We keep hearing the same thing from small screening and diagnostics labs: they spin 96-well plates all day, and the only machines that take them are big refrigerated ones shared down the corridor. I want a benchtop centrifuge with a swing-out bucket rotor that lives next to the pipetting station. It takes four standard SBS plates per run (127.76 x 85.48 mm, 14.35 mm high) and gives every plate at least 2,000 g. Nobody needs cooling below room temperature. Think 15 runs a day for ten years, and people who sometimes load it unevenly: it should then stop itself, not walk off the bench.

Space is tight. It may be 410 mm wide at most, must stay within a 600 mm deep bench even with the lid open, and has to open under a shelf at 750 mm. Two people carry it in, so 40 kg is the ceiling. It runs on 120 V, 60 Hz, with a normal detachable lead (IEC C14 inlet). It has to pass IEC 61010-2-020, including a rotor burst. The lid must stay locked while the rotor turns, but users must get their samples back after a power cut.

Plates leak and crack. If all four empty themselves into the chamber, nothing may reach the electrics. The rotor and whatever holds the plates must come out without tools and go through a 121 °C autoclave; the rest gets wiped with 70% ethanol. Closing the lid or freeing the rotor shouldn't take more than 30 N. We expect to build 3,000 a year, and each must cost us no more than $1,200 to make, so watch both tooling and machining time. How it's made and who supplies it is up to you.

---

**Four plates in 410 mm**

The plates decide the machine's size. Four buckets with one plate each would be the obvious rotor. But a bucket with room for a plate and its pivots is about 160 mm long and 99 mm wide. With a yoke arm 20 mm wide between neighbours, four of them must hang at least 131 mm from the spindle, and their corners then sweep a radius of 192 mm even before they swing out. With 5 mm of air and the 22 mm that bowl, guard and covers take on each side, the machine is at least 438 mm wide. That is too much.

So I use two buckets with two plates stacked in each. They can hang 74 mm from the spindle, which leaves 2.5 mm between a bucket's rim and the 22 mm radius hub. Swung out, the lower plate stands at 119 mm. At 4,400 rpm (460.8 rad/s) that gives 460.8² x 0.119 / 9.81 = 2,576 g. The upper plate stands 14.35 mm further in and gets about 2,265 g. At speed the buckets sweep a radius of about 143 mm in a bowl of 163 mm, so 20 mm remains for sway. The drive head has only 5 mm to its rubber boot, though, so its sway with an uneven load, above all at resonance, must be worked out before release. Halfway out, at about 100 rpm, their lower corners reach 157 mm and leave 6 mm.

The power board is 110 mm deep. Laid behind the chamber it would push the machine past 600 mm, so it goes under the bowl, beside the motor. The shelf keeps the stack low: the lid is about 420 mm long from its hinge, so if it opens upright, the hinge may stand no higher than 330 mm. I choose a flat induction motor, 120 mm across and 63 mm high without its neck, with the rotor straight on its shaft. The hinge ends up at 247 mm. The motor also has no brushes to replace in 37,500 runs.

**A pull of 17 kN**

A bucket with carrier and two full plates weighs about 0.8 kg, with its centre at about 0.1 m: 0.8 x 461² x 0.1 = 17 kN, or 8.5 kN on each trunnion. The yoke is laid out so that each side arm is a tie between two opposite trunnions. The two pulls cancel there, and the hub carries only the difference. The trunnions are hardened 420 stainless with a 20 mm shank. The load sits 4.2 mm from the arm's face, so the shank bends at about 45 MPa. Their axis is only 7 mm above the yoke's flat underside, where a 20 mm hole would break out, so the arms deepen by 17 mm there.

Yoke and buckets are 7075-T6, hard anodised. I estimate peaks of 160 to 170 MPa in ears and seats, a third of yield, with a small contact peak of about 220 MPa at the mouth of each seat. These still need testing.

The motor plate stands on three soft, damped rubber mounts. Sideways they give 3 x 4.5 = 13.5 N/mm under about 10 kg, which puts that resonance near 350 rpm, far below running speed. A vibration sensor on the plate ends an uneven run.

A loose bucket flies at 46 m/s with about 850 J, and half a broken rotor carries more. A rolled steel ring, 4.76 mm thick, stands round the bowl and covers the whole height of the swung buckets. It weighs 5.7 kg. Doubling it would take the machine over 40 kg.

**Freeing the rotor by hand**

A central nut is cheap, but it needs a tool or can be left loose. I put a snap coupling in the drive head instead. The hub slides over a 30 mm cylinder and lands on a 35° cone. Two pawls swing out over a ledge inside the hub. Ledge and pawl have a 14° ramp, so springs and spin draw the hub down and take up the play. Two pointed pins carry the torque: I allow 1.5 N m, nearly three times the motor's 0.55, which at 8.5 mm radius is 88 N each. They enter any of eight funnels that meet in ridges, so the user needn't line anything up. A button on the handle drives a plunger between the pawls' tails and folds them in.

**Lid, lock and spills**

The lid is a 2.3 mm steel plate under a moulded cover. One 150 N gas strut acts 54.5 mm from the hinge, which gives 8.2 N m and a little more than balances the lid. A second strut would load the lid evenly but costs more. I turn the plate's sides and rear up by 20 mm instead, so that the single strut doesn't bow it off the gasket.

A solenoid latch needs play to drop in, and the gasket's lip is bent by only 1.5 mm, so a loose lid would lose much of its seal. A worm gearmotor with an eccentric moves a hook through 8 mm and pulls the lid down. It rests at dead centre without current. Switches for lid and hook lie in series with the motor's cut-out and shut off the motor's drive. After a power cut, a cord behind a plug in the right side swings the hook off. The cord also works while the rotor coasts down, and a plug that opened by hand would invite that. So an M3 screw holds the plug's head, which takes a screwdriver to open, and a label above it warns the user to wait until the rotor stands.

Four full plates hold about 4 x 96 x 0.4 = 154 ml. That stands about 2.6 mm deep in the drawn stainless bowl. A rubber boot round the drive head rises 14 mm from the bowl's floor. Gutters under the hinge openings lead spills to drains, and an unbroken overlay covers keys and display.

**Making 3,000 a year for $1,200**

A bucket milled from solid starts as a 3.3 kg block and ends at about 0.49 kg. At 6,000 buckets a year the cost target rules that out. Buckets and yoke are forged. The buckets keep their 3° of draft, and only their ends, grooves and underside are milled; the yoke has straight sides and takes more milling.

A fully moulded body would need very large tools. The housing, base, tray and rear panel are therefore laser-cut sheet, bent where needed, with nuts and studs pressed into base and housing. Only the fascia and lid cover, which are curved, are moulded in PC-ABS with 3 mm walls. Head, hub, handle, button and plunger are turned. Pawls are sintered, trunnions cold headed and ground, carriers stamped, and gasket, boot, pads and keymat moulded in rubber or silicone.

I buy motor, mounts, strut, lock gearmotor, switches, sensor, display, fan, brake resistor, inlet and all fasteners.

Assembly goes upward from the base: mounts, then the motor with its complete drive head, then electronics and strut. Next come the guard ring with its four posts, the air tray, and the bowl with its boot, which passes over the head. The housing follows with gasket and lock already in it. The fascia is plugged in, hooked into keyholes and pushed up, so it comes off alone for service. Rotor, buckets, lid and rear panel finish the machine.

**Against the brief**

- Four plates at 2,000 g: met at 4,400 rpm where the samples settle, with about 2,190 g at the bottom of the upper plate's wells and 2,070 g halfway up them. Only the top of a brim-full well there falls short, at about 1,950 g. Whether that counts is to be asked of the buyer; curing it would take about 4,460 rpm. Whether the 250 W motor holds that speed against air drag is to be tested, and so is how far the samples warm.
- Width: met, 370 mm.
- Depth: met, 498 mm over the drip tab and about 524 mm with the lid open.
- Open height: met, about 657 mm.
- Mass: met by estimate, 35 kg.
- Supply: met, 120 V through a C14 inlet.
- IEC 61010-2-020 and rotor burst: to be tested.
- Lid lock and power cut: provided, to be tested, with one miss. The release cord also works while the rotor coasts down, so the user must first look through the view port. The screwed plug and its label make a mistake less likely, but don't prevent it. This stays open: the cord needs a catch that blocks it, even without current, until the rotor stands. The model has none yet.
- Spill: met for liquid standing in the bowl. Missed for liquid running down the hub: its edge, at 22 mm radius, drips inside the boot's mouth, at 26 mm, onto the motor. Hub or drive head must get a drip edge that reaches over the boot, which isn't drawn yet. That, and liquid thrown about at speed, is to be tested.
- No tools: met for rotor, buckets and carriers.
- Autoclave: materials chosen for 121 °C; yoke and bucket strength after many cycles is to be tested. Bleach attacks the aluminium.
- Wiping with 70% ethanol: to be tested on the PC-ABS covers and the PC view port.
- 30 N: estimated at 18 N for the lid and 16 N for the button, to be tested. Lifting the freed rotor out then takes its weight, about 37 N with the two empty buckets. If the buyer's limit covers this lift too, which we have to ask, the buckets must come out first, which leaves about 27 N.
- 37,500 runs, and the stop on uneven loads: to be tested.
- $1,200: not costed. Forged blanks, bent sheet, one strut and no refrigeration serve it.

One more need is missed: if dirt holds the rotor 0.5 mm high, the pawls still lock, but with only about 0.7 mm of overlap instead of 2.7 mm. The cone has to be kept clean, but a rotor at 4,400 rpm mustn't depend on that: before release, the coupling must be changed so that the pawls overlap well even on a dirty cone. On a 14° ramp, 0.5 mm of height costs 0.5 / tan 14° = 2.0 mm of overlap. A steeper ramp would cost less, but a pull on the hub could then push the pawls back in. Longer noses need a deeper groove in a hub wall that is 3.5 mm thick there, and must still fold into the 30 mm cylinder, clear of the other pawl. So ramp, noses, groove and plunger have to be worked out together, and tried with dirt on the cone. The model doesn't have this change yet.

design.py (build123d, millimetres) builds the pieces and their assembly, and ends with product, the parts list, where each made piece names the folder of its shop programs. Its other words: bodies: what moves as one, the first standing still; joins: how the copies of a body hold; joints: a tree, each at 0 in the pose drawn; after: joints that move first; holds_by: the pair that keeps a setting, or hand, or load; lifts_off: kept on by its weight, or free to be pulled out; stops: copies that meet at the end of a range; loops: pins that close a linkage; followers: pushed along until they touch; springs: their two ends; cables: drawn only; order: each copy with the way it comes from, and how far; show: about six seconds of the product at work; comes_out: pulls right out; bends: pressed aside as the other moves; limbs: a latch, tab or flap that bends as part of its piece; yearly: how many are made in a year; spec: the ratings, loads, sizes and flows of such a product; turn: leaves its place by turning. Part 1 of 3:

FILE: design.py
"""Ventilated benchtop centrifuge with a two-bucket microplate rotor. The spindle is the z axis, the front is at -x."""
from functools import cache
from math import atan2, cos, degrees, hypot, radians, sin, tan

from build123d import *


# Stock sheet
THIN, SHEET, LEAF, PLATE, HEAVY = 0.91, 1.52, 2.28, 3.04, 4.76
CLEAR = {3: 3.4, 4: 4.5, 5: 5.5, 6: 6.6}
CLINCH = {3: 4.2, 4: 5.4, 5: 6.4}  # holes of clinch nuts
TIGHT = 0.03  # dowel holes are reamed under size
WALL, DRAFT = 3, 1

# Chassis
BASE_Z, BASE_X, BASE_HALF = 17, (-200, 193), 182
FLOOR = BASE_Z + PLATE
NOTCH_X, NOTCH_Y = (-144, 142), 178
FEET = [(x, y) for x in (-164, 177) for y in (-166, 166)]
TRAY_X, TRAY_HALF, TRAY_DEPTH, LINER = (-144, 197), 136, 10, 3
LINER_SIZE = (70, 2 * (TRAY_HALF - TRAY_DEPTH - 2))
TRAY_SCREWS = [(x, y) for x in (-100, 135) for y in (-165, 165)]
AIR_HOLE, DRAINS = 70, [(160, -150), (160, 150)]

# Housing
DECK, HALF, REAR, DECK_FRONT, FRONT = 258, 180, 189, -214, -230
UNDER_DECK = DECK - SHEET
VENT_AT, VENT_D, VENT_SLOT, VENT_PITCH, VENT_COUNT = (-148, 76), 60, 3.5, 7, 8
PLUG_AT, PLUG_HOLE, PLUG_HEAD, PLUG_SCREW_AT = (-191, 41), 10, 1.6, (-191, 54)
LABEL_AT, LABEL = (-191, 88), (16, 44)
FASCIA_SCREWS, KEYHOLE = [(y, z) for y in (-160, 160) for z in (45, 125, 228)], 10
FRONT_SCREWS, FRONT_LUG, LUG_DRAFT = [(-192, -25), (-192, 25)], (-186, 50), 0.5
GUTTER_Z, GUTTER, GUTTER_FALL = 205, (19, 72), 3

# Rear panel
PANEL_HALF, PANEL_Z, PANEL_X = 178, (20.5, 233), REAR + SHEET
PANEL_SCREWS = [(0, 224), *[(s * y, z) for s in (-1, 1) for y, z in ((152, 224), (169, 204), (169, 39))]]
GRILLE_AT, GRILLE_LENGTH, GRILLE_SLOT, GRILLE_PITCH, GRILLE_COUNT = (-94, 57), 87, 5.5, 10.5, 6
INLET_AT, INLET_CUT, INLET_PITCH = (91, 46), (20, 27.5), 40  # IEC 60320 C14, screw-on
SWITCH_AT, SWITCH_CUT = (117, 44), (22, 30)
INLET_SCREWS = [(INLET_AT[0], INLET_AT[1] + s * INLET_PITCH / 2) for s in (-1, 1)]
TAB_AT, TAB_WIDTH, TAB_REACH = (106, 80), 58, 26
RIVETS = [(y, z) for y in (68, 140) for z in (44, 69)]

# Chamber
BOWL_R, BOWL_FLOOR, BOWL_RIM, BOWL_HOLE, DECK_HOLE = 163, 116, 253.5, 48, 166
RING_R, RING_Z = 168, (110, BOWL_RIM - THIN)
POST_D, POST_ANGLE, POST_LENGTH, POST_THREAD = 16, 40, UNDER_DECK - FLOOR, 16
POST_R = RING_R + HEAVY + POST_D / 2
POSTS = [(i * POST_R * cos(radians(POST_ANGLE)), j * POST_R * sin(radians(POST_ANGLE))) for i in (-1, 1) for j in (-1, 1)]

# Lid
LID_HALF, LID_REAR, LID_TOP, LID_SKIRT, LID_FRONT = 185, 203, 304, 256, -236
LID_PLATE_Z, LID_FALL = 266, 0.8
CROWN = Pos(LID_REAR, 0, LID_TOP) * Rot(0, -LID_FALL, 0) * Pos(-LID_REAR, 0, 0)  # the top of the lid, which falls toward the front
LID_INSIDE = LID_PLATE_Z + LEAF
LID_PLATE_X, LID_FLANGE = (-204, 194), 20
LID_EDGE = [(-216, 289), (-201, 243), (-175, 251), (LID_REAR - 5, LID_SKIRT)]
TONGUE_HALF, TONGUE_Z = 147.5, 281
DOME_R, DOME_RISE, PORT_D, PORT_Z = 135, 6.5, 24, 298.5
LID_SCREWS = [(x, s * y) for s in (-1, 1) for x, y in ((-180, 160), (-180, 80), (180, 70), (180, 168))]

# Hinges and strut
HINGE_Y, HINGE_WIDTH, KNUCKLE, HINGE_PIN, CURL_R = 120, 48, 25, 5, 2.6
HINGE_X, HINGE_Z, OPEN = REAR - SHEET - LEAF - CURL_R, 247, 72
HINGE_SCREW_Z, HINGE_SCREW_X, HINGE_PITCH = 228, 163, 20
HINGE_SCREWS = [(s * HINGE_Y + k * HINGE_PITCH / 2, HINGE_SCREW_Z) for s in (-1, 1) for k in (-1, 1)]
STRUT_Y, STRUT_FOOT, STRUT_HEAD, STRUT_EYE, LUG_HEIGHT, LUG_PITCH = 156, 110, 128, 9, 18, 28
STRUT_LOW, STRUT_HIGH = Vector(STRUT_FOOT, STRUT_Y, FLOOR + LUG_HEIGHT), Vector(STRUT_HEAD, STRUT_Y, LID_PLATE_Z - LUG_HEIGHT)
STRUT_LENGTH = (STRUT_HIGH - STRUT_LOW).length
STRUT_STROKE = ((STRUT_HIGH - (HINGE_X, 0, HINGE_Z)).rotate(Axis.Y, OPEN) + (HINGE_X, 0, HINGE_Z) - STRUT_LOW).length - STRUT_LENGTH
LUG_Y = STRUT_Y + STRUT_EYE / 2 + 0.5
LUG_SCREW_Y = LUG_Y - 13
LUG_STUDS = [(STRUT_FOOT + s * LUG_PITCH / 2, LUG_SCREW_Y) for s in (-1, 1)]

# Fascia and controls; u runs to the right and v up the control panel
FASCIA_REAR, FASCIA_TOP, FASCIA_BOTTOM, NOSE = -202, (-238, 287), (-251, 16), (-284, 194)
SEAM = [(190, 170), (141, 149)]
CONSOLE_TILT, CONSOLE_HALF, CONSOLE_V, FOIL, OVERLAY = 27, 149, (-40, 38), 0.5, 0.18
CONSOLE = Plane((-254, 0, 243), x_dir=(0, -1, 0), z_dir=(-cos(radians(CONSOLE_TILT)), 0, sin(radians(CONSOLE_TILT))))
WINDOW_AT, WINDOW = (-11.5, 3), (155, 27)
ROUND_KEYS = [(u, v) for u in (-136, -101) for v in (4.5, -11)]
SQUARE_KEYS = [(112.5, -27.5), (132, -27.5), (112.5, -8), (132, -8), (80, -10), (-69, -27.5)]
ARROW_KEYS = [(u, -27.5) for u in (-52.5, -40.5, 1.5, 13.5)]
CONTROL_BOARD, CONTROL_AT, CONTROL_DEPTH, PCB = (304, 60), (0, -6), 9.2, 1.6
CONTROL_PLUGS = {"power": (42, -21), "lock": (62, -21), "lid": (-14, -21), "hook": (-46, -14), "tacho": (-62, -14), "shake": (-78, -14), "fan": (80, -21)}
BOSS_ROOT, BOSS_LEAN, CONTROL_PILOT = (3.1, 4.8), 1.75, (2.3, 7)
CONTROL_SCREWS = [(-118.5, -3), (-85, -28), (-28, -28), (26, -28), (96, -18), (146, -18), (-102, 18), (82, 17)]

# Drive
MOUNT_H, MOUNT_R, MOTOR_D, MOTOR_H, MOTOR_BOLT_R = 20, 82, 120, 67, 40
MOUNTS = [(MOUNT_R * cos(radians(a)), MOUNT_R * sin(radians(a))) for a in (60, 180, 300)]
MOTOR_Z = FLOOR + MOUNT_H + HEAVY
MOTOR_SCREWS = [(MOTOR_BOLT_R * cos(radians(a)), MOTOR_BOLT_R * sin(radians(a))) for a in range(45, 360, 90)]
SENSOR_AT, SENSOR_PITCH = (-68, 0), 44

# Push-button coupling; heights count from the top of the seat cone
SEAT, HEAD_R, HEAD_PLAY, CONE, SKIRT_R = 151, 15, 0.03, 35, 21
HEAD_Z, WINDOW_Z, WINDOW_HALF = (-25, 23.5), (12, 18.5), 10.5
TAPER_R, TAPER, TAPER_TOP, SCREW_SEAT, GRUB_Z, SHAFT_FLAT = 8, 0.1, -4, 3, -18, 6.5
PIVOT, PAWL_T, PAWL_BORE, PAWL_SWING, TAKE_UP = (6.5, 5.5), 6.4, 4.1, 23, 5
PIN_D, PIN_Z, PIN_TIP_R, NECK_D, NECK_Z = 3.98, (5, 31.5), 0.15, 3.2, 8.5
PAWL_Z, PAWL_SPRING_Z, PAWL_SPRING = WINDOW_Z[1] - PAWL_T, sum(WINDOW_Z) / 2, (5.2, 11.5)
HUB_R, HUB_Z, GROOVE_R, GROOVE_Z, WEDGE, CEILING = 22, (-8, 33), 18.5, (12.35, 19), 14, 24
DIRT, DIRT_SWING = 0.5, 14  # dirt on the cone may hold the rotor so high; the pawls then lock, folded by that angle
SPIGOT_D, SPIGOT_TOP, DOWEL_R = 27, 76, 17.75
PLUNGER_D, PLUNGER_TIP, PLUNGER_CONE, BUTTON_TRAVEL = 7, 18.5, 23.5, 6

# Rotor; at 4,400 rpm a bucket with two full plates pulls 17 kN, which sizes its ears, the trunnions and the arms for a third of yield
YOKE_T, YOKE_HALF, YOKE_BAR, YOKE_GAP, ARM_TIP, ARM_CREASE, ARM_DROP = 32, 124, 17, 81.5, (97, 96), 58, 3
ARM_BOSS, BOSS_RAMP = 17, (36, 22)  # the arms deepen round the trunnions
BALANCE_SPOTS, BALANCE_SPOT = [(x, y) for x in (-20, 20) for y in (-110, 110)], (8, 2)  # drilled deeper on the balancing machine
YOKE_Z = SEAT + HUB_Z[1]
HANDLE_Z, HANDLE_LIP, WAIST_R, GRIP_R = (HUB_Z[1] + YOKE_T, 98), 85, 16.5, 21
BUTTON_D, BUTTON_Z, BUTTON_POCKET = 22, (SPIGOT_TOP + BUTTON_TRAVEL, 107), 92
TRUNNION_R, TRUNNION_UP, TRUNNION_D, SHANK_D, SPOT_Y, SPOT_D = 74, 7, 22, 20, 105, 25
TRUNNION_Z = YOKE_Z + TRUNNION_UP
PLATE_R = 119  # 2,576 g at 4,400 rpm
NEST = (86.3, 128.5)  # SBS nest
BUCKET_FLOOR = TRUNNION_R - PLATE_R - THIN
BUCKET_BOTTOM, BUCKET_RIM, BUCKET_PLAN, BUCKET_TOE, POCKET, FORGE_DRAFT = -51, -18, ((49.5, 69), (25, 82)), 70.5, (89.6, 133.4), 3
EAR_TOP, EAR_FACE, GROOVE_Y, GROOVE_MOUTH, WEIGHT_STOCK = 23, YOKE_GAP - 0.7, 73.5, (18, -56), 1.2
CARRIER_END, GRIP_TOP, GRIP_HALF = 65.7, EAR_TOP - BUCKET_FLOOR + 12, 15
PAD, PAD_T, PAD_STUDS = (72, 108), 1.5, [(0, -40), (0, 40)]

# Lid lock
LOCK_X, LOCK_AXIS, THROW, JOURNAL_D, SHEAVE_D, EYE_R = -193.5, (1, 152), 4, 14, 22, 17
HOOK_X, CATCH_Z, GUIDE_D, RAMP, UNDERCUT, UNLOCKED = LOCK_X + 0.25, 236, 6, 28, 3, 180
ARM_D, ARM_R, STOP_R = 4, (9, 41), 38  # the eccentric's arm meets a pin at each end of its half turn
GUIDE_AT, STOP_AT = ((LOCK_AXIS[0] + (GUIDE_D + ARM_D) / 2, LOCK_AXIS[1] + s * STOP_R) for s in (1, -1))
EYE = (LOCK_AXIS[0], LOCK_AXIS[1] - THROW)
HOOK_PIN, ANCHOR_AT, CORD_EYE, LOCK_SPRING_X = (-17, 52), (40, 200), (-22, 68), -184
STRIKER_X, STRIKER_TIP, STRIKER_SCREWS = -191, 229, (15.5, 28.5)
LID_FITTINGS = [*[(HINGE_SCREW_X, y) for y, _ in HINGE_SCREWS], *[(STRUT_HEAD + s * LUG_PITCH / 2, LUG_SCREW_Y) for s in (-1, 1)], *[(STRIKER_X, s * y) for s in (1, -1) for y in STRIKER_SCREWS]]
LOCK_SCREWS = [(-180, y) for y in (-54, 54)]
GEARMOTOR_SCREWS = [(LOCK_AXIS[0] + y, LOCK_AXIS[1] + z) for y in (-9, 24) for z in (-9, 9)]
LIMITS = [(0, STRIKER_TIP), (EYE[0] + 19, EYE[1] - EYE_R)]  # tips of the pressed plungers: lid down; hook's toe down, which it is only with the nose swung in
LIMIT_HOLES, LIMIT_TRAVEL = [(-2.25, -9.5), (7.25, -9.5)], (-1.7, 1.8)  # a plunger, from fully in to free
LID_STOP = STRIKER_TIP - 0.8  # the lock plate stops a slammed lid before its switch bottoms
LIMIT_SCREWS = [(y + u, z + v) for y, z in LIMITS for u, v in LIMIT_HOLES]

# Electrics
POWER_BOARD, POWER_AT, STANDOFF = (110, 174), (125, -14), 12
POWER_Z = BASE_Z + STANDOFF
POWER_SCREWS = [(x, y) for x in (-50, 50) for y in (-82, 82)]
POWER_PLUGS = {"mains": (32.38, 78), "motor": (-2.62, -76), "brake": (11, -11), "control": (-45, 50)}  # pin 1 of each
STANDOFFS = [(POWER_AT[0] + x, POWER_AT[1] + y) for x, y in POWER_SCREWS]
FAN_Y, FAN_T, FAN_PITCH = -172, 15, 50
FAN_SCREWS = [(VENT_AT[0] + x, VENT_AT[1] + z) for x in (-FAN_PITCH / 2, FAN_PITCH / 2) for z in (-FAN_PITCH / 2, FAN_PITCH / 2)]
FAN_FEET = [(VENT_AT[0] + x, FAN_Y + 28) for x in (-25, -3)]
RESISTOR_AT, RESISTOR_HOLES = (0, -130), [(-77, 0), (77, 0)]
BAFFLE_CORNER, BAFFLE_TOP, BAFFLE_SCREWS = (183, -104), 92, [(155, -116), (172, -116)]
BASE_EARTHS, HOUSING_EARTH, PANEL_EARTH = [(150, 85), (100, 100)], (169, 75), (138, 56.5)  # studs on masked pads
RESISTOR_SCREWS = [(RESISTOR_AT[0] + x, RESISTOR_AT[1] + y) for x, y in RESISTOR_HOLES]

UP, DOWN, AFT, FORE, LEFT, RIGHT = (0, 0, 1), (0, 0, -1), (1, 0, 0), (-1, 0, 0), (0, 1, 0), (0, -1, 0)
STANDING = (Align.CENTER, Align.CENTER, Align.MIN)
HANGING = (Align.CENTER, Align.CENTER, Align.MAX)


def facing(point, direction):
    """The place of a part whose z axis points along direction."""
    return Location(Plane(point, z_dir=direction))


def mirrored(points):
    """A half outline, closed by its mirror image in the second coordinate."""
    return [*points, *[(a, -b) for a, b in reversed(points) if b]]


def folded(points, t, r=None):
    """The section of a bent sheet, from the corners of its middle line; the inside radius is one thickness unless given."""
    with BuildSketch() as section:
        with BuildLine():
            FilletPolyline(*points, radius=(r or t) + t / 2)
        trace(line_width=t)
    return section.sketch


def turned(profile):
    """A solid of revolution about z, from (radius, height) corners; a third number rounds that corner."""
    with BuildPart() as part:
        with BuildSketch(Plane.XZ):
            add(rounded(profile))
        revolve(axis=Axis.Z)
    return part.part


def rounded(corners):
    """A polygon; a third number rounds that corner."""
    with BuildSketch() as outline:
        add(Face(Wire.make_polygon([c[:2] for c in corners])).located(Location()))
        for x, y, r in (c for c in corners if len(c) > 2):
            fillet(outline.vertices().sort_by_distance((x, y, 0))[0], r)
    face = outline.face()
    return face if face.normal_at().Z > 0 else -face


def holes(plane, places, d, depth, blind=False):
    """Cuts round holes to that depth on both sides of the plane, in the piece being built; a blind one ends in the drill's point."""
    tip = depth + 0.3 * d * blind
    hole = turned([(0, -tip), (d / 2, -depth), (d / 2, depth), (0, tip)])
    add([plane.location * Pos(*p) * hole for p in places], mode=Mode.SUBTRACT)


# ---------------------------------------------------------------- chassis and housing

def make_base():
    (front, rear), (start, end), step = BASE_X, NOTCH_X, BASE_HALF - NOTCH_Y
    with BuildPart() as base:
        with BuildSketch():
            add(rounded(mirrored([(front, BASE_HALF), (start - 2 - step, BASE_HALF), (start - 2, NOTCH_Y), (end + 2, NOTCH_Y),
                                  (end + 2 + step, BASE_HALF), (rear - 5, BASE_HALF), (rear, BASE_HALF - 5)])))
            Circle(AIR_HOLE / 2, mode=Mode.SUBTRACT)
        extrude(amount=PLATE)
        for places, d in ((POSTS, 7.5), (MOUNTS, CLEAR[6]), (LOCK_SCREWS, 5.5), (TRAY_SCREWS, CLINCH[4]), (STANDOFFS, 4.2), (DRAINS, 8),
                          (RESISTOR_SCREWS + FAN_FEET + BAFFLE_SCREWS + FRONT_SCREWS, 3), (FEET, 6), (LUG_STUDS, 5), (BASE_EARTHS, 4)):
            holes(Plane.XY, places, d, PLATE)
    return base.part


def make_air_tray():
    top, low, (front, rear) = -SHEET / 2, SHEET / 2 - TRAY_DEPTH, TRAY_X
    with BuildPart() as tray:
        with BuildSketch(Plane.YZ.offset(front)):
            add(folded([(-HALF, top), (-TRAY_HALF, top), (top - low - TRAY_HALF, low), (TRAY_HALF + low - top, low), (TRAY_HALF, top), (HALF, top)], SHEET))
        extrude(amount=rear - front)
        with BuildSketch():
            for s in (-1, 1):
                add(rounded([(rear, s * (TRAY_HALF + 3)), (NOTCH_X[1], s * (TRAY_HALF + 3)), (NOTCH_X[1], s * (HALF - 8)), (NOTCH_X[1] - 8, s * HALF), (rear, s * HALF)]))
        extrude(amount=-SHEET, mode=Mode.SUBTRACT)
        holes(Plane.XY, TRAY_SCREWS, 5, SHEET)
    return tray.part


def make_tray_liner():
    with BuildPart() as liner:
        with BuildSketch():
            RectangleRounded(*LINER_SIZE, 2)
        extrude(amount=LINER)
    return liner.part


def make_housing():
    m, bend, low = SHEET / 2, 2 * SHEET, FLOOR + 0.3
    side, shoulder = HALF - bend, DECK - bend
    with BuildPart() as housing:
        # Deck and sides
        with BuildSketch(Plane.YZ.offset(FRONT + bend)):
            add(folded([(m - HALF, BASE_Z + 0.3), (m - HALF, DECK - m), (HALF - m, DECK - m), (HALF - m, BASE_Z + 0.3)], SHEET))
        extrude(amount=REAR - FRONT - 2 * bend)
        with BuildSketch(Plane.XZ):
            add(rounded([(FRONT, 243), (FRONT + 8, 243), (DECK_FRONT, 251), (DECK_FRONT, DECK), (FRONT, DECK)]))
            add(rounded([(FRONT, BASE_Z), (NOTCH_X[0], BASE_Z), (NOTCH_X[0], low), (FRONT, low)]))
            add(rounded([(REAR, BASE_Z), (NOTCH_X[1], BASE_Z), (NOTCH_X[1], low), (REAR, low)]))
        extrude(amount=HALF, both=True, mode=Mode.SUBTRACT)
        # Return flanges of the sides
        for s in (-1, 1):
            with BuildSketch(Plane.XY.offset(low)):
                add(folded([(REAR - 8, s * (HALF - m)), (REAR - m, s * (HALF - m)), (REAR - m, s * 159)], SHEET))
            extrude(amount=shoulder - 2 - low)
            with BuildSketch(Plane.XY.offset(low + 6)):
                add(folded([(FRONT + 8, s * (HALF - m)), (FRONT + m, s * (HALF - m)), (FRONT + m, s * 152)], SHEET))
            extrude(amount=237 - low)
        with BuildSketch(Plane.YZ.offset(REAR)):
            add(rounded([(-166.5, 214), (166.5, 214), (166.5, 243), (side - 0.5, shoulder - 2), (0.5 - side, shoulder - 2), (-166.5, 243)]))
        extrude(amount=-SHEET, mode=Mode.SUBTRACT)
        # Rear flange of the deck, mitred to them
        with BuildPart():
            with BuildSketch(Plane.XZ):
                add(folded([(REAR - 8, DECK - m), (REAR - m, DECK - m), (REAR - m, 215)], SHEET))
            extrude(amount=side - 2, both=True)
            with BuildSketch(Plane.YZ.offset(REAR)):
                for s in (-1, 1):
                    add(rounded([(s * 165.5, 214), (s * 165.5, 244), (s * (side - 2), shoulder - 1.5), (s * (side - 2), 214)]))
            extrude(amount=-SHEET, mode=Mode.SUBTRACT)
        with Locations(*[(REAR - m, s * HINGE_Y, GUTTER_Z) for s in (-1, 1)]):
            Box(SHEET, GUTTER[1], 12, align=STANDING)  # tabs for the gutters
        with Locations(*[(REAR - bend, s * (HALF - 2.6), DECK - 2.6) for s in (-1, 1)]):
            Box(6, 5.2, 5.2, mode=Mode.SUBTRACT)  # corner reliefs
        # Openings of the deck: bowl, strut, striker, hinges
        with BuildSketch(Plane.XY.offset(DECK)):
            Circle(DECK_HOLE)
            with Locations((139, STRUT_Y - 0.5)):
                RectangleRounded(66, 25, 4)
            with Locations((STRIKER_X, 0)):
                RectangleRounded(22, 11, 2)
        extrude(amount=-SHEET, mode=Mode.SUBTRACT)
        with Locations(*[(REAR - 6.5, s * HINGE_Y, DECK - 8) for s in (-1, 1)]):
            Box(14, HINGE_WIDTH + 8, 20, mode=Mode.SUBTRACT)
        # Round field of slots and the release hole, right side
        with BuildSketch(Plane.XZ.offset(HALF)):
            for k in range(VENT_COUNT):
                z = (k - (VENT_COUNT - 1) / 2) * VENT_PITCH
                with Locations((VENT_AT[0], VENT_AT[1] + z)):
                    SlotOverall(round((VENT_D ** 2 - 4 * z * z) ** 0.5), VENT_SLOT)
            with Locations(PLUG_AT):
                Circle(PLUG_HOLE / 2)
        extrude(amount=-SHEET, mode=Mode.SUBTRACT)
        holes(Plane.XZ.offset(HALF), [PLUG_SCREW_AT], CLINCH[3], SHEET)
        holes(Plane.XY.offset(DECK), POSTS, 7.5, SHEET)
        holes(Plane.XY.offset(DECK), LOCK_SCREWS, CLEAR[4], SHEET)
        holes(Plane.YZ.offset(REAR), PANEL_SCREWS, CLINCH[4], SHEET)
        holes(Plane.YZ.offset(REAR), [HOUSING_EARTH], 4, SHEET)
        holes(Plane.YZ.offset(REAR), HINGE_SCREWS, CLEAR[5], SHEET)
        # Keyholes for the fascia
        with BuildSketch(Plane.YZ.offset(FRONT)):
            with Locations(*[(y, z - KEYHOLE) for y, z in FASCIA_SCREWS]):
                Circle(5.5)
                SlotCenterPoint((0, KEYHOLE / 2), (0, KEYHOLE), 6)
        extrude(amount=SHEET, mode=Mode.SUBTRACT)
    return housing.part


def make_gutter():
    """Lies under a hinge's opening and falls outward: spills pass the mains parts and leave by a drain in the base."""
    (width, length), m = GUTTER, SHEET / 2
    with BuildPart() as gutter:
        with BuildSketch(Plane.XZ):
            add(folded([(-m, 12.5), (-m, 0), (-m - width, 0), (-m - width, 10)], SHEET))
        extrude(amount=length / 2, both=True)
    return gutter.part


def make_rear_panel():
    low, top = PANEL_Z
    notch = [(HINGE_Y + 21, top, 2), (HINGE_Y + 17, top - 13, 3), (HINGE_Y - 17, top - 13, 3), (HINGE_Y - 21, top, 2)]
    half = [(PANEL_HALF, low, 4), (PANEL_HALF, top, 4), *notch]
    with BuildPart() as panel:
        with BuildSketch():
            add(rounded(half + [(-y, z, r) for y, z, r in reversed(half)]))
            with Locations(GRILLE_AT), GridLocations(0, GRILLE_PITCH, 1, GRILLE_COUNT):
                SlotOverall(GRILLE_LENGTH, GRILLE_SLOT, mode=Mode.SUBTRACT)
            for at, size in ((INLET_AT, INLET_CUT), (SWITCH_AT, SWITCH_CUT), (TAB_AT, (TAB_WIDTH + 1, 4))):
                with Locations(at):
                    RectangleRounded(*size, 0.5, mode=Mode.SUBTRACT)
        extrude(amount=SHEET)
        for places, d in ((PANEL_SCREWS, 5.5), (INLET_SCREWS, CLEAR[3]), (RIVETS, 3.1)):
            holes(Plane.XY, places, d, SHEET)
    return panel.part


def make_drip_tab():
    """Riveted behind the rear panel; its tab comes out over the inlet and the switch."""
    (y, z), m = TAB_AT, SHEET / 2
    with BuildPart() as tab:
        with BuildSketch(Plane.YZ.offset(y - TAB_WIDTH / 2)):
            add(folded([(z - 8, -m), (z, -m), (z, SHEET + TAB_REACH)], SHEET))
        extrude(amount=TAB_WIDTH)
        fillet(tab.edges().filter_by(Axis.Y).group_by(Axis.Z)[-1], 4)
        with BuildSketch():
            with Locations((104, 47.5)):
                RectangleRounded(86, 54, 3)
            with Locations(INLET_AT):
                RectangleRounded(INLET_CUT[0] + 1, INLET_CUT[1] + 1, 1, mode=Mode.SUBTRACT)
            with Locations(SWITCH_AT):
                RectangleRounded(SWITCH_CUT[0] + 2, SWITCH_CUT[1] + 6, 1, mode=Mode.SUBTRACT)
        extrude(amount=-SHEET)
        holes(Plane.XY, INLET_SCREWS, CLEAR[3], SHEET)
        holes(Plane.XY, [PANEL_EARTH], 4, SHEET)
        holes(Plane.XY, RIVETS, 3.1, SHEET)
    return tab.part


PLUG_EYE = -15


def make_release_plug():
    """Behind its head: a stem with the cord's eye, and two long catches that spring back from its end. A screw holds the head, so that only a tool opens it."""
    r, behind, rise = PLUG_HOLE / 2, -SHEET, PLUG_SCREW_AT[1] - PLUG_AT[1]
    with BuildPart() as plug:
        with BuildSketch(Plane.YZ):
            for s in (-1, 1):
                add(rounded([(s * y, *more) for y, *more in ((0, 0), (1, 0), (1, -10.3, 0.3), (1.9, -10.3, 0.3), (3.6, -1.3), (r + 1, -1.3), (r + 1, -13), (0, -13))]))
            with Locations((0, PLUG_EYE)):
                Circle(2.6)
                Circle(1.1, mode=Mode.SUBTRACT)
        extrude(amount=2, both=True)
        add(turned([(0, 0), (r - 0.3, 0), (r - 0.3, behind + 0.3), (r + 0.35, behind - 0.45), (r + 0.35, behind - 0.9), (3.4, -11), (3.4, -19), (0, -19)]), mode=Mode.INTERSECT)
        add(turned([(0, 0.5), (r - 0.1, 0.5), (r - 0.1, 0), (r - 0.2, -0.6), (0, -0.6)]))
        with BuildSketch():
            with Locations((0, rise / 2)):
                RectangleRounded(14, rise + 14, 4)
        extrude(amount=PLUG_HEAD)
        holes(Plane.XY, [(0, rise)], CLEAR[3], PLUG_HEAD)
    return plug.part


def make_warning_label():
    """Above the release plug; its print says to look through the view port and wait until the rotor stands."""
    with BuildPart() as label:
        with BuildSketch():
            RectangleRounded(*LABEL, 2)
        extrude(amount=OVERLAY)
    return label.part


# ---------------------------------------------------------------- chamber

def make_guard_ring():
    with BuildPart() as ring:
        with BuildSketch():
            Circle(RING_R + HEAVY)
            Circle(RING_R, mode=Mode.SUBTRACT)
        extrude(amount=RING_Z[1] - RING_Z[0])
    return ring.part


def make_post():
    with BuildPart() as post:
        Cylinder(POST_D / 2, POST_LENGTH, align=STANDING)
        for z in (0, POST_LENGTH):
            holes(Plane.XY.offset(z), [(0, 0)], 6, POST_THREAD)
            holes(Plane.XY.offset(z), [(0, 0)], 5, POST_THREAD + 3, blind=True)
    return post.part


def bowl_line(lift=0):
    """The inside of the bowl, or with lift = THIN its outside."""
    return [(BOWL_R + lift, -lift, 22 + lift), (BOWL_R + lift, BOWL_RIM - BOWL_FLOOR - lift, 4 + THIN - lift)]


def make_bowl():
    rim, top = RING_R + 4, BOWL_RIM - BOWL_FLOOR
    return turned([(BOWL_HOLE, 0), *bowl_line(), (rim, top), (rim, top - THIN), *reversed(bowl_line(THIN)), (BOWL_HOLE, -THIN)])


def make_gasket():
    """Grips the edge of the deck; the bead under it seals on the bowl's rim and presses that onto the guard ring; its lip bends under the lid."""
    r, foot, bead, lip = DECK_HOLE, BOWL_RIM - DECK + 0.2, BOWL_RIM - DECK - 0.7, LID_PLATE_Z - DECK + 1.5
    with BuildPart() as gasket:
        add(turned([(r + 5, foot), (r + 4, bead), (r + 3, bead), (r + 2, foot), (r - 2.5, foot), (r - 2.5, 2.5), (r + 6, lip), (r + 6.8, lip - 0.7), (r + 0.5, 2.5),
                    (r + 7.5, 2.2), (r + 8.5, 1.2), (r + 8.5, -0.3), (r + 0.4, 0), (r + 0.4, -SHEET), (r + 5, -SHEET)]))
        with Locations((r, 0, 3)):
            Box(40, 120, lip, align=STANDING, mode=Mode.SUBTRACT)  # the chamber's air leaves here
    return gasket.part


def make_motor_boot():
    """Grips the hole of the bowl and stands up round the drive head, so that spills stay in the bowl."""
    r, grip = BOWL_HOLE, 0.4
    return turned([(r + 6, -grip), (r + 6, 2, 1), (30.5, 6, 3), (28, 14), (26, 14), (28.7, 4.2, 3), (r - 2, 0.8), (r - 2, -THIN - 2, 1), (r + 4, -THIN - 2), (r + 4, -THIN),
                   (r + grip, -THIN), (r + grip, 0)])


# ---------------------------------------------------------------- lid

def lid_top(x):
    return LID_TOP - (LID_REAR - x) * tan(radians(LID_FALL))


@cache
def lid_body(inset):
    """The lid as a solid, that far inside its skin."""
    low, slant = 230, tan(radians(DRAFT))
    with BuildPart() as body:
        with BuildSketch(Plane.XY.offset(low)):
            with Locations(((LID_REAR + LID_FRONT) / 2, 0)):
                grow = (LID_SKIRT - low) * slant - inset
                Rectangle(LID_REAR - LID_FRONT + 2 * grow, 2 * (LID_HALF + grow))
        extrude(amount=90, taper=DRAFT)
        with BuildSketch(Plane.XZ):
            add(rounded([(250, low), (250, lid_top(250) - inset), (-180, lid_top(-180) - inset, 170 - inset), (-250, 288 - inset), (-250, low)]))
        extrude(amount=200, both=True, mode=Mode.INTERSECT)
        fillet(body.edges().filter_by(lambda e: e.center().Z > low + 1), 4 - max(inset, 0))
        if inset > 1:
            add(lid_dome(inset))
    return body.part


def lid_dome(inset):
    top, r = -inset, DOME_R
    with BuildPart() as dome:
        with BuildSketch(Plane.XZ):
            with BuildLine():
                ThreePointArc((10, top + DOME_RISE), (r / 2, top + 0.75 * DOME_RISE), (r, top))
                Polyline((r, top), (r, top - 0.5), (0, top - 0.5), (0, top + DOME_RISE), (10, top + DOME_RISE))
            make_face()
        revolve(axis=Axis.Z)
    return CROWN * dome.part


def lid_funnel(inset):
    """The recess round the view port."""
    return turned([(0, PORT_Z - inset), (PORT_D / 2 + 2 + inset / 2, PORT_Z - inset), (24 + inset / 2, PORT_Z + 11 - inset), (24 + inset / 2, 315), (0, 315)])


def lid_trim(tongue):
    """What lies below and ahead of the skirt; the tongue reaches further forward than the sides."""
    (x, z), *skirt = LID_EDGE
    ahead = [(-290, TONGUE_Z), (x + 3, TONGUE_Z)] if tongue else [(-290, 320), (x, 320), (x, z)]
    with BuildPart() as trim:
        for start, end in [(-TONGUE_HALF, TONGUE_HALF)] if tongue else [(-240, -TONGUE_HALF), (TONGUE_HALF, 240)]:
            with BuildSketch(Plane.XZ.offset(start)):
                add(rounded([(-290, 210), *ahead, *skirt, (260, LID_SKIRT), (260, 210)]))
            extrude(amount=end - start)
    return trim.part


def make_lid_cover():
    with BuildPart() as cover:
        add([lid_body(0), lid_dome(0)])
        add(lid_funnel(0), mode=Mode.SUBTRACT)
        # Grip ribs
        with BuildPart():
            with BuildSketch(Plane.XY.offset(280)):
                with Locations((-192, -103), (-192, 103)), GridLocations(0, 12, 1, 7):
                    SlotOverall(40, 4)
            extrude(amount=30)
            add(lid_body(-0.7), mode=Mode.INTERSECT)
        # Ring line and the two long lines
        add(CROWN * turned([(DOME_R - 1.2, 1), (DOME_R - 0.4, -0.7), (DOME_R + 0.6, -0.7), (DOME_R + 1.4, 1)]), mode=Mode.SUBTRACT)
        with BuildPart(mode=Mode.SUBTRACT):
            with Locations(*[(0, s * (TONGUE_HALF + 1), LID_TOP) for s in (-1, 1)]):
                Box(440, 2, 120)
            add(lid_body(0.8), mode=Mode.SUBTRACT)
        # The hollow, less the screw bosses
        with BuildPart(mode=Mode.SUBTRACT):
            add(lid_body(WALL))
            add(lid_funnel(WALL), mode=Mode.SUBTRACT)
            with Locations(*[(x, y, LID_INSIDE) for x, y in LID_SCREWS]):
                Cone(4.2, 4.6, 36, align=STANDING, mode=Mode.SUBTRACT)
        for x, y in LID_SCREWS:
            with Locations((x, y, LID_INSIDE)):
                Cone(1.7, 1.4, lid_top(x) - LID_INSIDE - WALL - 0.3, align=STANDING, mode=Mode.SUBTRACT)
        holes(Plane.XY.offset(PORT_Z), [(0, 0)], PORT_D, WALL + 1)
        add([lid_trim(True), lid_trim(False)], mode=Mode.SUBTRACT)
    return cover.part


def make_lid_plate():
    """Its sides and its rear are turned up, so that the one strut can't bow it off the gasket."""
    (front, rear), m, corner = LID_PLATE_X, LEAF / 2, 3 * LEAF
    with BuildPart() as plate:
        with BuildSketch(Plane.YZ.offset(front)):
            add(folded([(m - HALF, LID_FLANGE), (m - HALF, m), (HALF - m, m), (HALF - m, LID_FLANGE)], LEAF))
        extrude(amount=rear - corner - front)
        with BuildSketch(Plane.XZ):
            add(folded([(0, m), (rear - m, m), (rear - m, LID_FLANGE)], LEAF))
        extrude(amount=HALF - corner, both=True)
        holes(Plane.XY, [(0, 0)], PORT_D - 2, LEAF)
        holes(Plane.XY, LID_SCREWS, 5.5, LEAF)
        holes(Plane.XY, LID_FITTINGS, CLINCH[5], LEAF)
    return plate.part


def make_view_port():
    r, top = PORT_D / 2 - 0.2, PORT_Z - LID_INSIDE
    step = top - WALL
    return turned([(0, top), (r - 0.1, top), (r, step), (r + 2, step), (r + 2.5, 0), (r + 0.3, 0), (r - 0.2, step - 2), (r - 2.1, step - 2), (r - 2.2, top - 2.5), (0, top - 2.5)])


def knuckle(side):
    """Three quarters of a curl about the hinge pin, which starts upright on that side of it."""
    with BuildSketch() as curl:
        with BuildLine():
            CenterArc((0, 0), CURL_R + LEAF / 2, 0 if side > 0 else 180, 270)
        trace(line_width=LEAF)
    return curl.sketch


def make_body_leaf():
    x, low = CURL_R + LEAF / 2, HINGE_SCREW_Z - 8 - HINGE_Z
    with BuildPart() as leaf:
        with BuildSketch(Plane.XZ):
            add(knuckle(1))
            with Locations((x, low / 2)):
                Rectangle(LEAF, -low)
        extrude(amount=HINGE_WIDTH / 2, both=True)
        Box(20, KNUCKLE + 0.8, 16, mode=Mode.SUBTRACT)
        holes(Plane.YZ.offset(x), [(s * HINGE_PITCH / 2, HINGE_SCREW_Z - HINGE_Z) for s in (-1, 1)], CLINCH[5], LEAF)
    return leaf.part


def make_lid_leaf():
    x, top, reach = -CURL_R - LEAF / 2, LID_PLATE_Z - HINGE_Z, HINGE_SCREW_X - HINGE_X
    with BuildPart() as leaf:
        with BuildSketch(Plane.XZ):
            add(knuckle(-1))
            add(folded([(x, 0), (x, top - LEAF / 2), (reach - 8, top - LEAF / 2)], LEAF))
        extrude(amount=HINGE_WIDTH / 2, both=True)
        with BuildSketch(Plane.YZ), Locations(*[(s * (KNUCKLE / 2 + 10), -1) for s in (-1, 1)]):
            RectangleRounded(20, 14, 2)  # only the knuckle is narrow
        extrude(amount=6, both=True, mode=Mode.SUBTRACT)
        holes(Plane.XY.offset(top), [(reach, s * HINGE_PITCH / 2) for s in (-1, 1)], CLEAR[5], LEAF)
    return leaf.part


def make_strut_lug():
    m = HEAVY / 2
    with BuildPart() as lug:
        with BuildSketch(Plane.YZ):
            add(folded([(-19, m), (m, m), (m, LUG_HEIGHT + 8)], HEAVY, 6.2))
        extrude(amount=LUG_PITCH / 2 + 6, both=True)
        with BuildSketch(Plane.XZ):
            add(rounded([(-21, -1), (21, -1), (21, LUG_HEIGHT - 4), (8, LUG_HEIGHT + 8), (-8, LUG_HEIGHT + 8), (-21, LUG_HEIGHT - 4)]))
        extrude(amount=20, both=True, mode=Mode.INTERSECT)
        holes(Plane.XZ, [(0, LUG_HEIGHT)], 5, HEAVY)
        holes(Plane.XY, [(s * LUG_PITCH / 2, LUG_SCREW_Y - LUG_Y) for s in (-1, 1)], CLEAR[5], HEAVY)
    return lug.part


# ---------------------------------------------------------------- fascia and controls

def on_console(u, v, w=0):
    return CONSOLE.from_local_coords((u, v, w))


@cache
def fascia_body(inset, recessed=True):
    """The fascia as a solid, that far inside its skin, running on behind its rear edge."""
    rear, slant = -170, tan(radians(DRAFT))
    with BuildPart() as body:
        with BuildSketch(Plane.XZ):
            add(rounded([(rear + 10, FASCIA_BOTTOM[1] - 1.6), (rear + 10, 312), (*FASCIA_TOP, 32), (*NOSE, 60), (*FASCIA_BOTTOM, 7)]))
            if inset:
                offset(amount=-inset)
        extrude(amount=200, both=True)
        with BuildSketch(Plane.YZ.offset(rear)):
            Rectangle(2 * (LID_HALF - inset + (rear - FASCIA_REAR) * slant), 800)
        extrude(amount=-130, taper=DRAFT, mode=Mode.INTERSECT)
        fillet(body.edges().filter_by(lambda e: abs(e.center().Y) > 150 and e.center().X < rear - 1), 5 - inset)
        if recessed:
            low, high = (on_console(0, v, -inset) for v in (CONSOLE_V[0] - inset, CONSOLE_V[1] - inset * 0.6))
            with BuildPart(mode=Mode.SUBTRACT):
                with BuildSketch(Plane.XZ):
                    add(rounded([(rear, high.Z + 1.2), (high.X, high.Z), (low.X, low.Z), (-300, low.Z - 3), (-300, 330), (rear, 330)]))
                extrude(amount=200, both=True)
                with BuildSketch(Plane.YZ.offset(-300)):
                    Rectangle(2 * (CONSOLE_HALF + inset + 1.2), 800)
                extrude(amount=130, taper=DRAFT, mode=Mode.INTERSECT)
    return body.part


def fascia_trim():
    """What lies behind the fascia's rear edge."""
    with BuildPart() as trim:
        with BuildSketch(Plane.XZ):
            add(rounded([(FASCIA_REAR, -20), *[(x - 1, z) for x, z in LID_EDGE[1::-1]], (LID_EDGE[0][0] - 1, 340), (-140, 340), (-140, -20)]))
        extrude(amount=230, both=True)
    return trim.part


def keys(gap=0):
    """Four program keys; start, stop, pulse, open, ramp and units; speed and time up and down."""
    with BuildSketch() as outline:
        with Locations(*ROUND_KEYS):
            Circle(4.5 + gap)
        with Locations(*SQUARE_KEYS):
            RectangleRounded(14 + 2 * gap, 13 + 2 * gap, 1.5 + gap)
        with Locations(*ARROW_KEYS):
            RectangleRounded(8 + 2 * gap, 13 + 2 * gap, 1.5 + gap)
    return outline.sketch


def board_boss():
    """Its underside leans, so that it leaves the mould."""
    with BuildPart() as boss:
        with BuildSketch(Plane.XY.offset(-CONTROL_DEPTH)):
            Circle(2.9)
        with BuildSketch(Plane((0, -BOSS_LEAN, 0.5 - WALL))):
            Ellipse(*BOSS_ROOT)
        loft()
    return boss.part


def fascia_moulding():
    (edge, high), (middle, low) = SEAM
    with BuildPart() as fascia:
        add(fascia_body(0))
        # The seam line: a groove in one moulding
        with BuildPart(mode=Mode.SUBTRACT):
            with BuildSketch(Plane.YZ.offset(-180)):
                add(folded([(-edge, high), (-LID_HALF + 4, high - 2), (-middle, low), (middle, low), (LID_HALF - 4, high - 2), (edge, high)], 2, 12))
            extrude(amount=-110)
            add(fascia_body(1, False), mode=Mode.SUBTRACT)
        # The hollow, less the bosses for the housing and for the control board
        with BuildPart(mode=Mode.SUBTRACT):
            add(fascia_body(WALL))
            with Locations(*[facing((FRONT, y, z), FORE) for y, z in FASCIA_SCREWS]):
                Cone(4.2, 4.8, 55, align=STANDING, mode=Mode.SUBTRACT)
            with Locations(CONSOLE), Locations(*CONTROL_SCREWS):
                add(board_boss(), mode=Mode.SUBTRACT)
        with BuildPart(mode=Mode.SUBTRACT):
            with Locations(*[facing((FRONT, y, z), FORE) for y, z in FASCIA_SCREWS]):
                Cone(1.7, 1.25, 50, align=STANDING)
            add(fascia_body(WALL - 0.5, False), mode=Mode.INTERSECT)
        with BuildSketch(CONSOLE):
            add(keys(0.4))
            with Locations(WINDOW_AT):
                RectangleRounded(*WINDOW, 1)
        extrude(amount=-WALL, mode=Mode.SUBTRACT)
        add(fascia_trim(), mode=Mode.SUBTRACT)
        # The lug that is screwed under the base
        with BuildPart():
            with BuildSketch(Plane.YZ.offset(FASCIA_REAR)):
                with Locations((0, BASE_Z - WALL / 2)):
                    Rectangle(2 * FRONT_LUG[1], WALL)
            extrude(amount=FRONT_LUG[0] - FASCIA_REAR, taper=LUG_DRAFT)
            with BuildSketch(Plane.XY.offset(BASE_Z)):
                for x, y in FRONT_SCREWS:
                    add(rounded([(x - 2, y - 1.7, 1), (x - 2, y + 1.7, 1), (x + 8, y + 1.9), (x + 8, y - 1.9)]))
            extrude(amount=-WALL, mode=Mode.SUBTRACT)
    return fascia.part


def make_fascia():
    with BuildPart() as fascia:
        add(fascia_moulding())
        holes(CONSOLE.offset(-CONTROL_DEPTH), CONTROL_SCREWS, *CONTROL_PILOT, blind=True)
    return fascia.part


def panel_outline():
    return Pos(0, sum(CONSOLE_V) / 2) * RectangleRounded(2 * CONSOLE_HALF - 1, CONSOLE_V[1] - CONSOLE_V[0] - 1.5, 1, mode=Mode.PRIVATE)


def make_panel_overlay():
    """The clear top layer of the panel: unbroken, so that it can be wiped; the keys are pressed through it."""
    with BuildPart() as overlay:
        with BuildSketch():
            add(panel_outline())
        extrude(amount=OVERLAY)
    return overlay.part


def make_panel_foil():
    """The spacer under the overlay."""
    with BuildPart() as foil:
        with BuildSketch():
            add(panel_outline())
            add(keys(1.2), mode=Mode.SUBTRACT)
            with Locations(WINDOW_AT):
                RectangleRounded(*WINDOW, 1, mode=Mode.SUBTRACT)
        extrude(amount=FOIL)
    return foil.part


def make_keymat():
    """Its web lies behind the panel and flexes; each key stands 0.1 over a switch of the control board."""
    web = -WALL - 1
    with BuildPart() as mat:
        with BuildSketch(Plane.XY.offset(web)):
            add(rounded([(-144, -37, 3), (151, -37, 3), (151, 3, 3), (71, 3, 3), (71, -16, 2), (-94, -16, 2), (-94, 12, 2), (-144, 12, 3)]))
        extrude(amount=1)
        with BuildSketch(Plane.XY.offset(web)):
            add(keys())
        extrude(amount=FOIL - web)
        for grow, top, mode in ((1.2, web, Mode.ADD), (0.05, 0, Mode.SUBTRACT)):  # collars, clamped by the board
            with BuildSketch(Plane.XY.offset(-CONTROL_DEPTH)):
                with Locations(*[(u, v - BOSS_LEAN) for u, v in CONTROL_SCREWS[:6]]):
                    Ellipse(*(r + grow for r in BOSS_ROOT))
            extrude(amount=CONTROL_DEPTH + top, mode=mode)
    return mat.part


def bare_board(size, screws):
    with BuildPart() as board:
        with BuildSketch():
            Rectangle(*size)
        extrude(amount=PCB)
        holes(Plane.XY, screws, 3.2, PCB)
    return board.part


def make_control_board():
    return bare_board(CONTROL_BOARD, [(u - CONTROL_AT[0], v - CONTROL_AT[1]) for u, v in CONTROL_SCREWS])


def make_power_board():
    return bare_board(POWER_BOARD, POWER_SCREWS)


def make_fan_bracket():
    m, (x, z) = SHEET / 2, VENT_AT
    with BuildPart() as bracket:
        with BuildSketch(Plane.YZ.offset(x)):
            add(folded([(FAN_Y + 36, FLOOR + m), (FAN_Y - m, FLOOR + m), (FAN_Y - m, z + 33)], SHEET))
        extrude(amount=33, both=True)
        holes(Plane.XZ.offset(-FAN_Y), [VENT_AT], 57, SHEET)
        holes(Plane.XZ.offset(-FAN_Y), FAN_SCREWS, CLINCH[3], SHEET)
        holes(Plane.XY.offset(FLOOR), FAN_FEET, CLEAR[3], SHEET)
    return bracket.part


def make_baffle():
    """Stands between the rear slots and the live parts of the power board."""
    m, (x, y), low = SHEET / 2, BAFFLE_CORNER, FLOOR + 2 * SHEET + 0.5
    with BuildPart() as baffle:
        with BuildSketch(Plane.XY.offset(low)):
            add(folded([(x - 73, y), (x, y), (x, y + 115)], SHEET))
        extrude(amount=BAFFLE_TOP - low)
        with BuildSketch(Plane.YZ.offset(x - 34)):
            add(folded([(y, low + 4), (y, FLOOR + m), (y - 18, FLOOR + m)], SHEET))
        extrude(amount=29)
        holes(Plane.XY.offset(FLOOR), BAFFLE_SCREWS, CLEAR[3], SHEET)
    return baffle.part


# ---------------------------------------------------------------- drive

def make_motor_plate():
    with BuildPart() as plate:
        with BuildSketch():
            RegularPolygon(MOUNT_R + 50, 3, rotation=60)
            Circle(MOUNT_R + 13, mode=Mode.INTERSECT)
            Circle(15, mode=Mode.SUBTRACT)
        extrude(amount=HEAVY)
        holes(Plane.XY, MOUNTS, CLEAR[6], HEAVY)
        holes(Plane.XY, MOTOR_SCREWS, CLEAR[5], HEAVY)
        holes(Plane.XY, [(SENSOR_AT[0], s * SENSOR_PITCH / 2) for s in (-1, 1)], 3, HEAVY)
    return plate.part


def cone_z(r):
    """The height of the seat cone at that radius."""
    return (HEAD_R - r) / tan(radians(CONE))


def ledge_z(r):
    """The height of the hub's ledge, and of the ramp under a pawl, at that radius."""
    return GROOVE_Z[0] + (r - HEAD_R) * tan(radians(WEDGE))


def taper_r(z):
    """The motor shaft's taper, 1 in 5."""
    return TAPER_R - (z - HEAD_Z[0]) * TAPER


HEAD_OUTSIDE = [(HEAD_R - 1.5, HEAD_Z[1]), (HEAD_R - HEAD_PLAY, HEAD_Z[1] - 2), (HEAD_R - HEAD_PLAY, cone_z(HEAD_R - HEAD_PLAY)), (SKIRT_R, cone_z(SKIRT_R)), (SKIRT_R, HEAD_Z[0])]
PIVOTS = [PIVOT, (-PIVOT[0], -PIVOT[1])]
PIN_R, PIN_ANGLE = hypot(*PIVOT), degrees(atan2(PIVOT[1], PIVOT[0]))

def make_drive_head():
    low, top = HEAD_Z
    with BuildPart() as head:
        add(turned([*HEAD_OUTSIDE, (TAPER_R, low), (taper_r(TAPER_TOP), TAPER_TOP), (CLEAR[5] / 2, TAPER_TOP), (CLEAR[5] / 2, SCREW_SEAT), (4.5, SCREW_SEAT), (4.5, top)]))
        with Locations((0, 0, WINDOW_Z[0])):
            Box(2 * SKIRT_R, 2 * WINDOW_HALF, WINDOW_Z[1] - WINDOW_Z[0], align=STANDING, mode=Mode.SUBTRACT)
        holes(Plane.XY.offset(top), PIVOTS, 4, top - PIN_Z[0] + 1, blind=True)
        for x, y in PIVOTS:
            holes(Plane((0, 0, NECK_Z), z_dir=(x, y, 0)).offset(HEAD_R), [(0, 0)], 3, HEAD_R - PIN_R)
        holes(Plane.XZ, [(0, PAWL_SPRING_Z), (0, GRUB_Z)], 4, SKIRT_R)
    return head.part


def pawl_outline():
    """About its pin: the tail lies at the plunger and the nose stands out over the hub's ledge; the heel stops it only when the rotor is off."""
    nose, tail, back = (9.7, -12.7), 1.45 - PIVOT[1], PAWL_SPRING[0] - PIVOT[1]
    heel = [Vector(x, WINDOW_HALF - PIVOT[1]).rotate(Axis.Z, -TAKE_UP) for x in (1.6, 2.9)]
    with BuildSketch() as outline:
        with BuildLine():
            Polyline(nose, (4.7, -14.3), (1, tail), (-8.5, tail), (-8.5, back), (-4.3, back), (-3.3, 3.6), *heel, (4.9, 3.9))
            ThreePointArc((4.9, 3.9), (9.5, -2.4), nose)
        make_face()
        fillet(outline.vertices().filter_by(lambda v: v.X < 1.5 or v.Y < -12), 0.6)
    return outline.sketch


def pawl_ramp():
    """It fits the ledge of a hub that dirt holds high; on a lower one only the nose bears, and the flank by the pin stays clear."""
    inner, outer = HEAD_R - 4, SKIRT_R + 4
    return Rot(0, 0, DIRT_SWING) * Pos(-PIVOT[0], -PIVOT[1], DIRT - PAWL_Z) * turned([(inner, ledge_z(inner)), (outer, ledge_z(outer)), (outer, ledge_z(inner))])


def make_pawl():
    """Its spring, and the spin, wedge its ramp between the window's roof and the hub's ledge, which draws the hub onto its cone."""
    with BuildPart() as pawl:
        extrude(pawl_outline(), PAWL_T, dir=UP)
        add(pawl_ramp(), mode=Mode.SUBTRACT)
        holes(Plane.XY, [(0, 0)], PAWL_BORE, PAWL_T)
    return pawl.part


PIN_POINT = PIN_Z[1] - (PIN_D / 2 - PIN_TIP_R) / tan(radians(30))
NECK = (NECK_Z - 1.575, NECK_Z + 1.575)


def make_pawl_pin():
    """Pivot and drive dog: its point finds a hole of the hub, and a set screw in its neck holds it."""
    r, (low, top) = PIN_D / 2, PIN_Z
    return turned([(0, low), (r, low), (r, NECK[0]), (NECK_D / 2, NECK[0]), (NECK_D / 2, NECK[1]), (r, NECK[1]), (r, PIN_POINT), (PIN_TIP_R, top), (0, top)])


# ---------------------------------------------------------------- rotor

DRIVE_HOLES = [(PIN_R * cos(radians(PIN_ANGLE + a)), PIN_R * sin(radians(PIN_ANGLE + a))) for a in range(0, 360, 45)]
DOWELS = [(0, s * DOWEL_R) for s in (-1, 1)]
DRIVE_HOLE, FUNNEL_D, DOWEL_DEPTH, RELIEF = (4.2, 8), 7.5, 6.5, (HANDLE_Z[0] - 3, HANDLE_Z[0] + 1)
MOUTH_R = HEAD_R - HUB_Z[0] * tan(radians(CONE))


def make_hub():
    (low, top), r = HUB_Z, SPIGOT_D / 2
    with BuildPart() as hub:
        add(turned([(MOUTH_R, low), (HUB_R, low), (HUB_R, top), (r - 0.02, top), (r - 0.02, RELIEF[0]), (r - 1.2, RELIEF[0]), (r - 1.2, RELIEF[1]), (r, RELIEF[1]),
                    (r, SPIGOT_TOP - 1), (r - 1, SPIGOT_TOP), (PLUNGER_D / 2 + 0.1, SPIGOT_TOP), (PLUNGER_D / 2 + 0.1, CEILING), (HEAD_R, CEILING),
                    (HEAD_R, GROOVE_Z[1]), (GROOVE_R, GROOVE_Z[1]), (GROOVE_R, ledge_z(GROOVE_R)), (HEAD_R, GROOVE_Z[0]), (HEAD_R, 0)]))
        holes(Plane.XY.offset(CEILING), DRIVE_HOLES, *DRIVE_HOLE, blind=True)
        with Locations(*[(x, y, CEILING) for x, y in DRIVE_HOLES]):  # the funnels meet in ridges, so the rotor's weight turns the pins into line
            Cone(FUNNEL_D / 2, 1, FUNNEL_D / 2 - 1, align=STANDING, mode=Mode.SUBTRACT)
        holes(Plane.XY.offset(top), DOWELS, 4 - TIGHT, DOWEL_DEPTH, blind=True)
    return hub.part


HANDLE_OUTSIDE = [(HUB_R, HANDLE_Z[0]), (HUB_R, HANDLE_Z[0] + 3), (WAIST_R, HANDLE_Z[0] + 9, 4), (WAIST_R, HANDLE_Z[1] - 8, 4), (GRIP_R, HANDLE_Z[1] - 3.5), (GRIP_R, HANDLE_Z[1] - 0.5), (GRIP_R - 0.5, HANDLE_Z[1])]


def make_handle():
    (low, top), r = HANDLE_Z, SPIGOT_D / 2
    return turned([*HANDLE_OUTSIDE, (BUTTON_D / 2 + 0.1, top), (BUTTON_D / 2 + 0.1, HANDLE_LIP), (r - 0.75, HANDLE_LIP), (r - 0.75, SPIGOT_TOP + 4), (r, SPIGOT_TOP + 4), (r, low)])


BUTTON_GROOVES = (100, 103)


def make_button():
    (low, top), r = BUTTON_Z, BUTTON_D / 2
    with BuildPart() as button:
        add(turned([(6, low), (r + 1.5, low), (r + 1.5, HANDLE_LIP), (r, HANDLE_LIP), (r, top - 1), (r - 1, top), (0, top), (0, BUTTON_POCKET), (6, BUTTON_POCKET)]))
        for z in BUTTON_GROOVES:
            add(turned([(r - 0.4, z), (r, z), (r, z + 1.1), (r - 0.4, z + 1.1)]), mode=Mode.SUBTRACT)
        holes(Plane.XY.offset(BUTTON_POCKET), [(0, 0)], 5, 9.5)
        holes(Plane.XY.offset(BUTTON_POCKET), [(0, 0)], 4.2, 12)
    return button.part


def make_plunger():
    r, top = PLUNGER_D / 2, BUTTON_POCKET
    return turned([(0, PLUNGER_TIP), (0.7, PLUNGER_TIP), (r, PLUNGER_CONE), (r, top), (1.9, top), (1.9, top + 1.6), (2.5, top + 1.6), (2.5, top + 7.4), (1.9, top + 8), (0, top + 8)])


def yoke_outline():
    (x, y), bar = ARM_TIP, YOKE_BAR
    with BuildSketch() as outline:
        with BuildLine():
            ThreePointArc((-x, y), (0, YOKE_HALF), (x, y))
            Line((x, y), (x, -y))
            ThreePointArc((x, -y), (0, -YOKE_HALF), (-x, -y))
            Line((-x, -y), (-x, y))
        make_face()
        bay = [(bar, -YOKE_GAP, 14), (bar, -40, 30), (HUB_R, -10, 20), (HUB_R, 10, 20), (bar, 40, 30), (bar, YOKE_GAP, 14), (x + 5, YOKE_GAP), (x + 5, -YOKE_GAP)]
        with PolarLocations(0, 2):
            add(rounded(bay), mode=Mode.SUBTRACT)
        fillet(outline.vertices().filter_by(lambda v: abs(v.X) > x - 0.1), 3)
    return outline.sketch


def yoke_belly():
    """The room under the yoke, between the bosses of its arms."""
    start, run = BOSS_RAMP
    return rounded([(-start - 2 * run, -2 * ARM_BOSS), (-start, 0, 10), (start, 0, 10), (start + 2 * run, -2 * ARM_BOSS)])
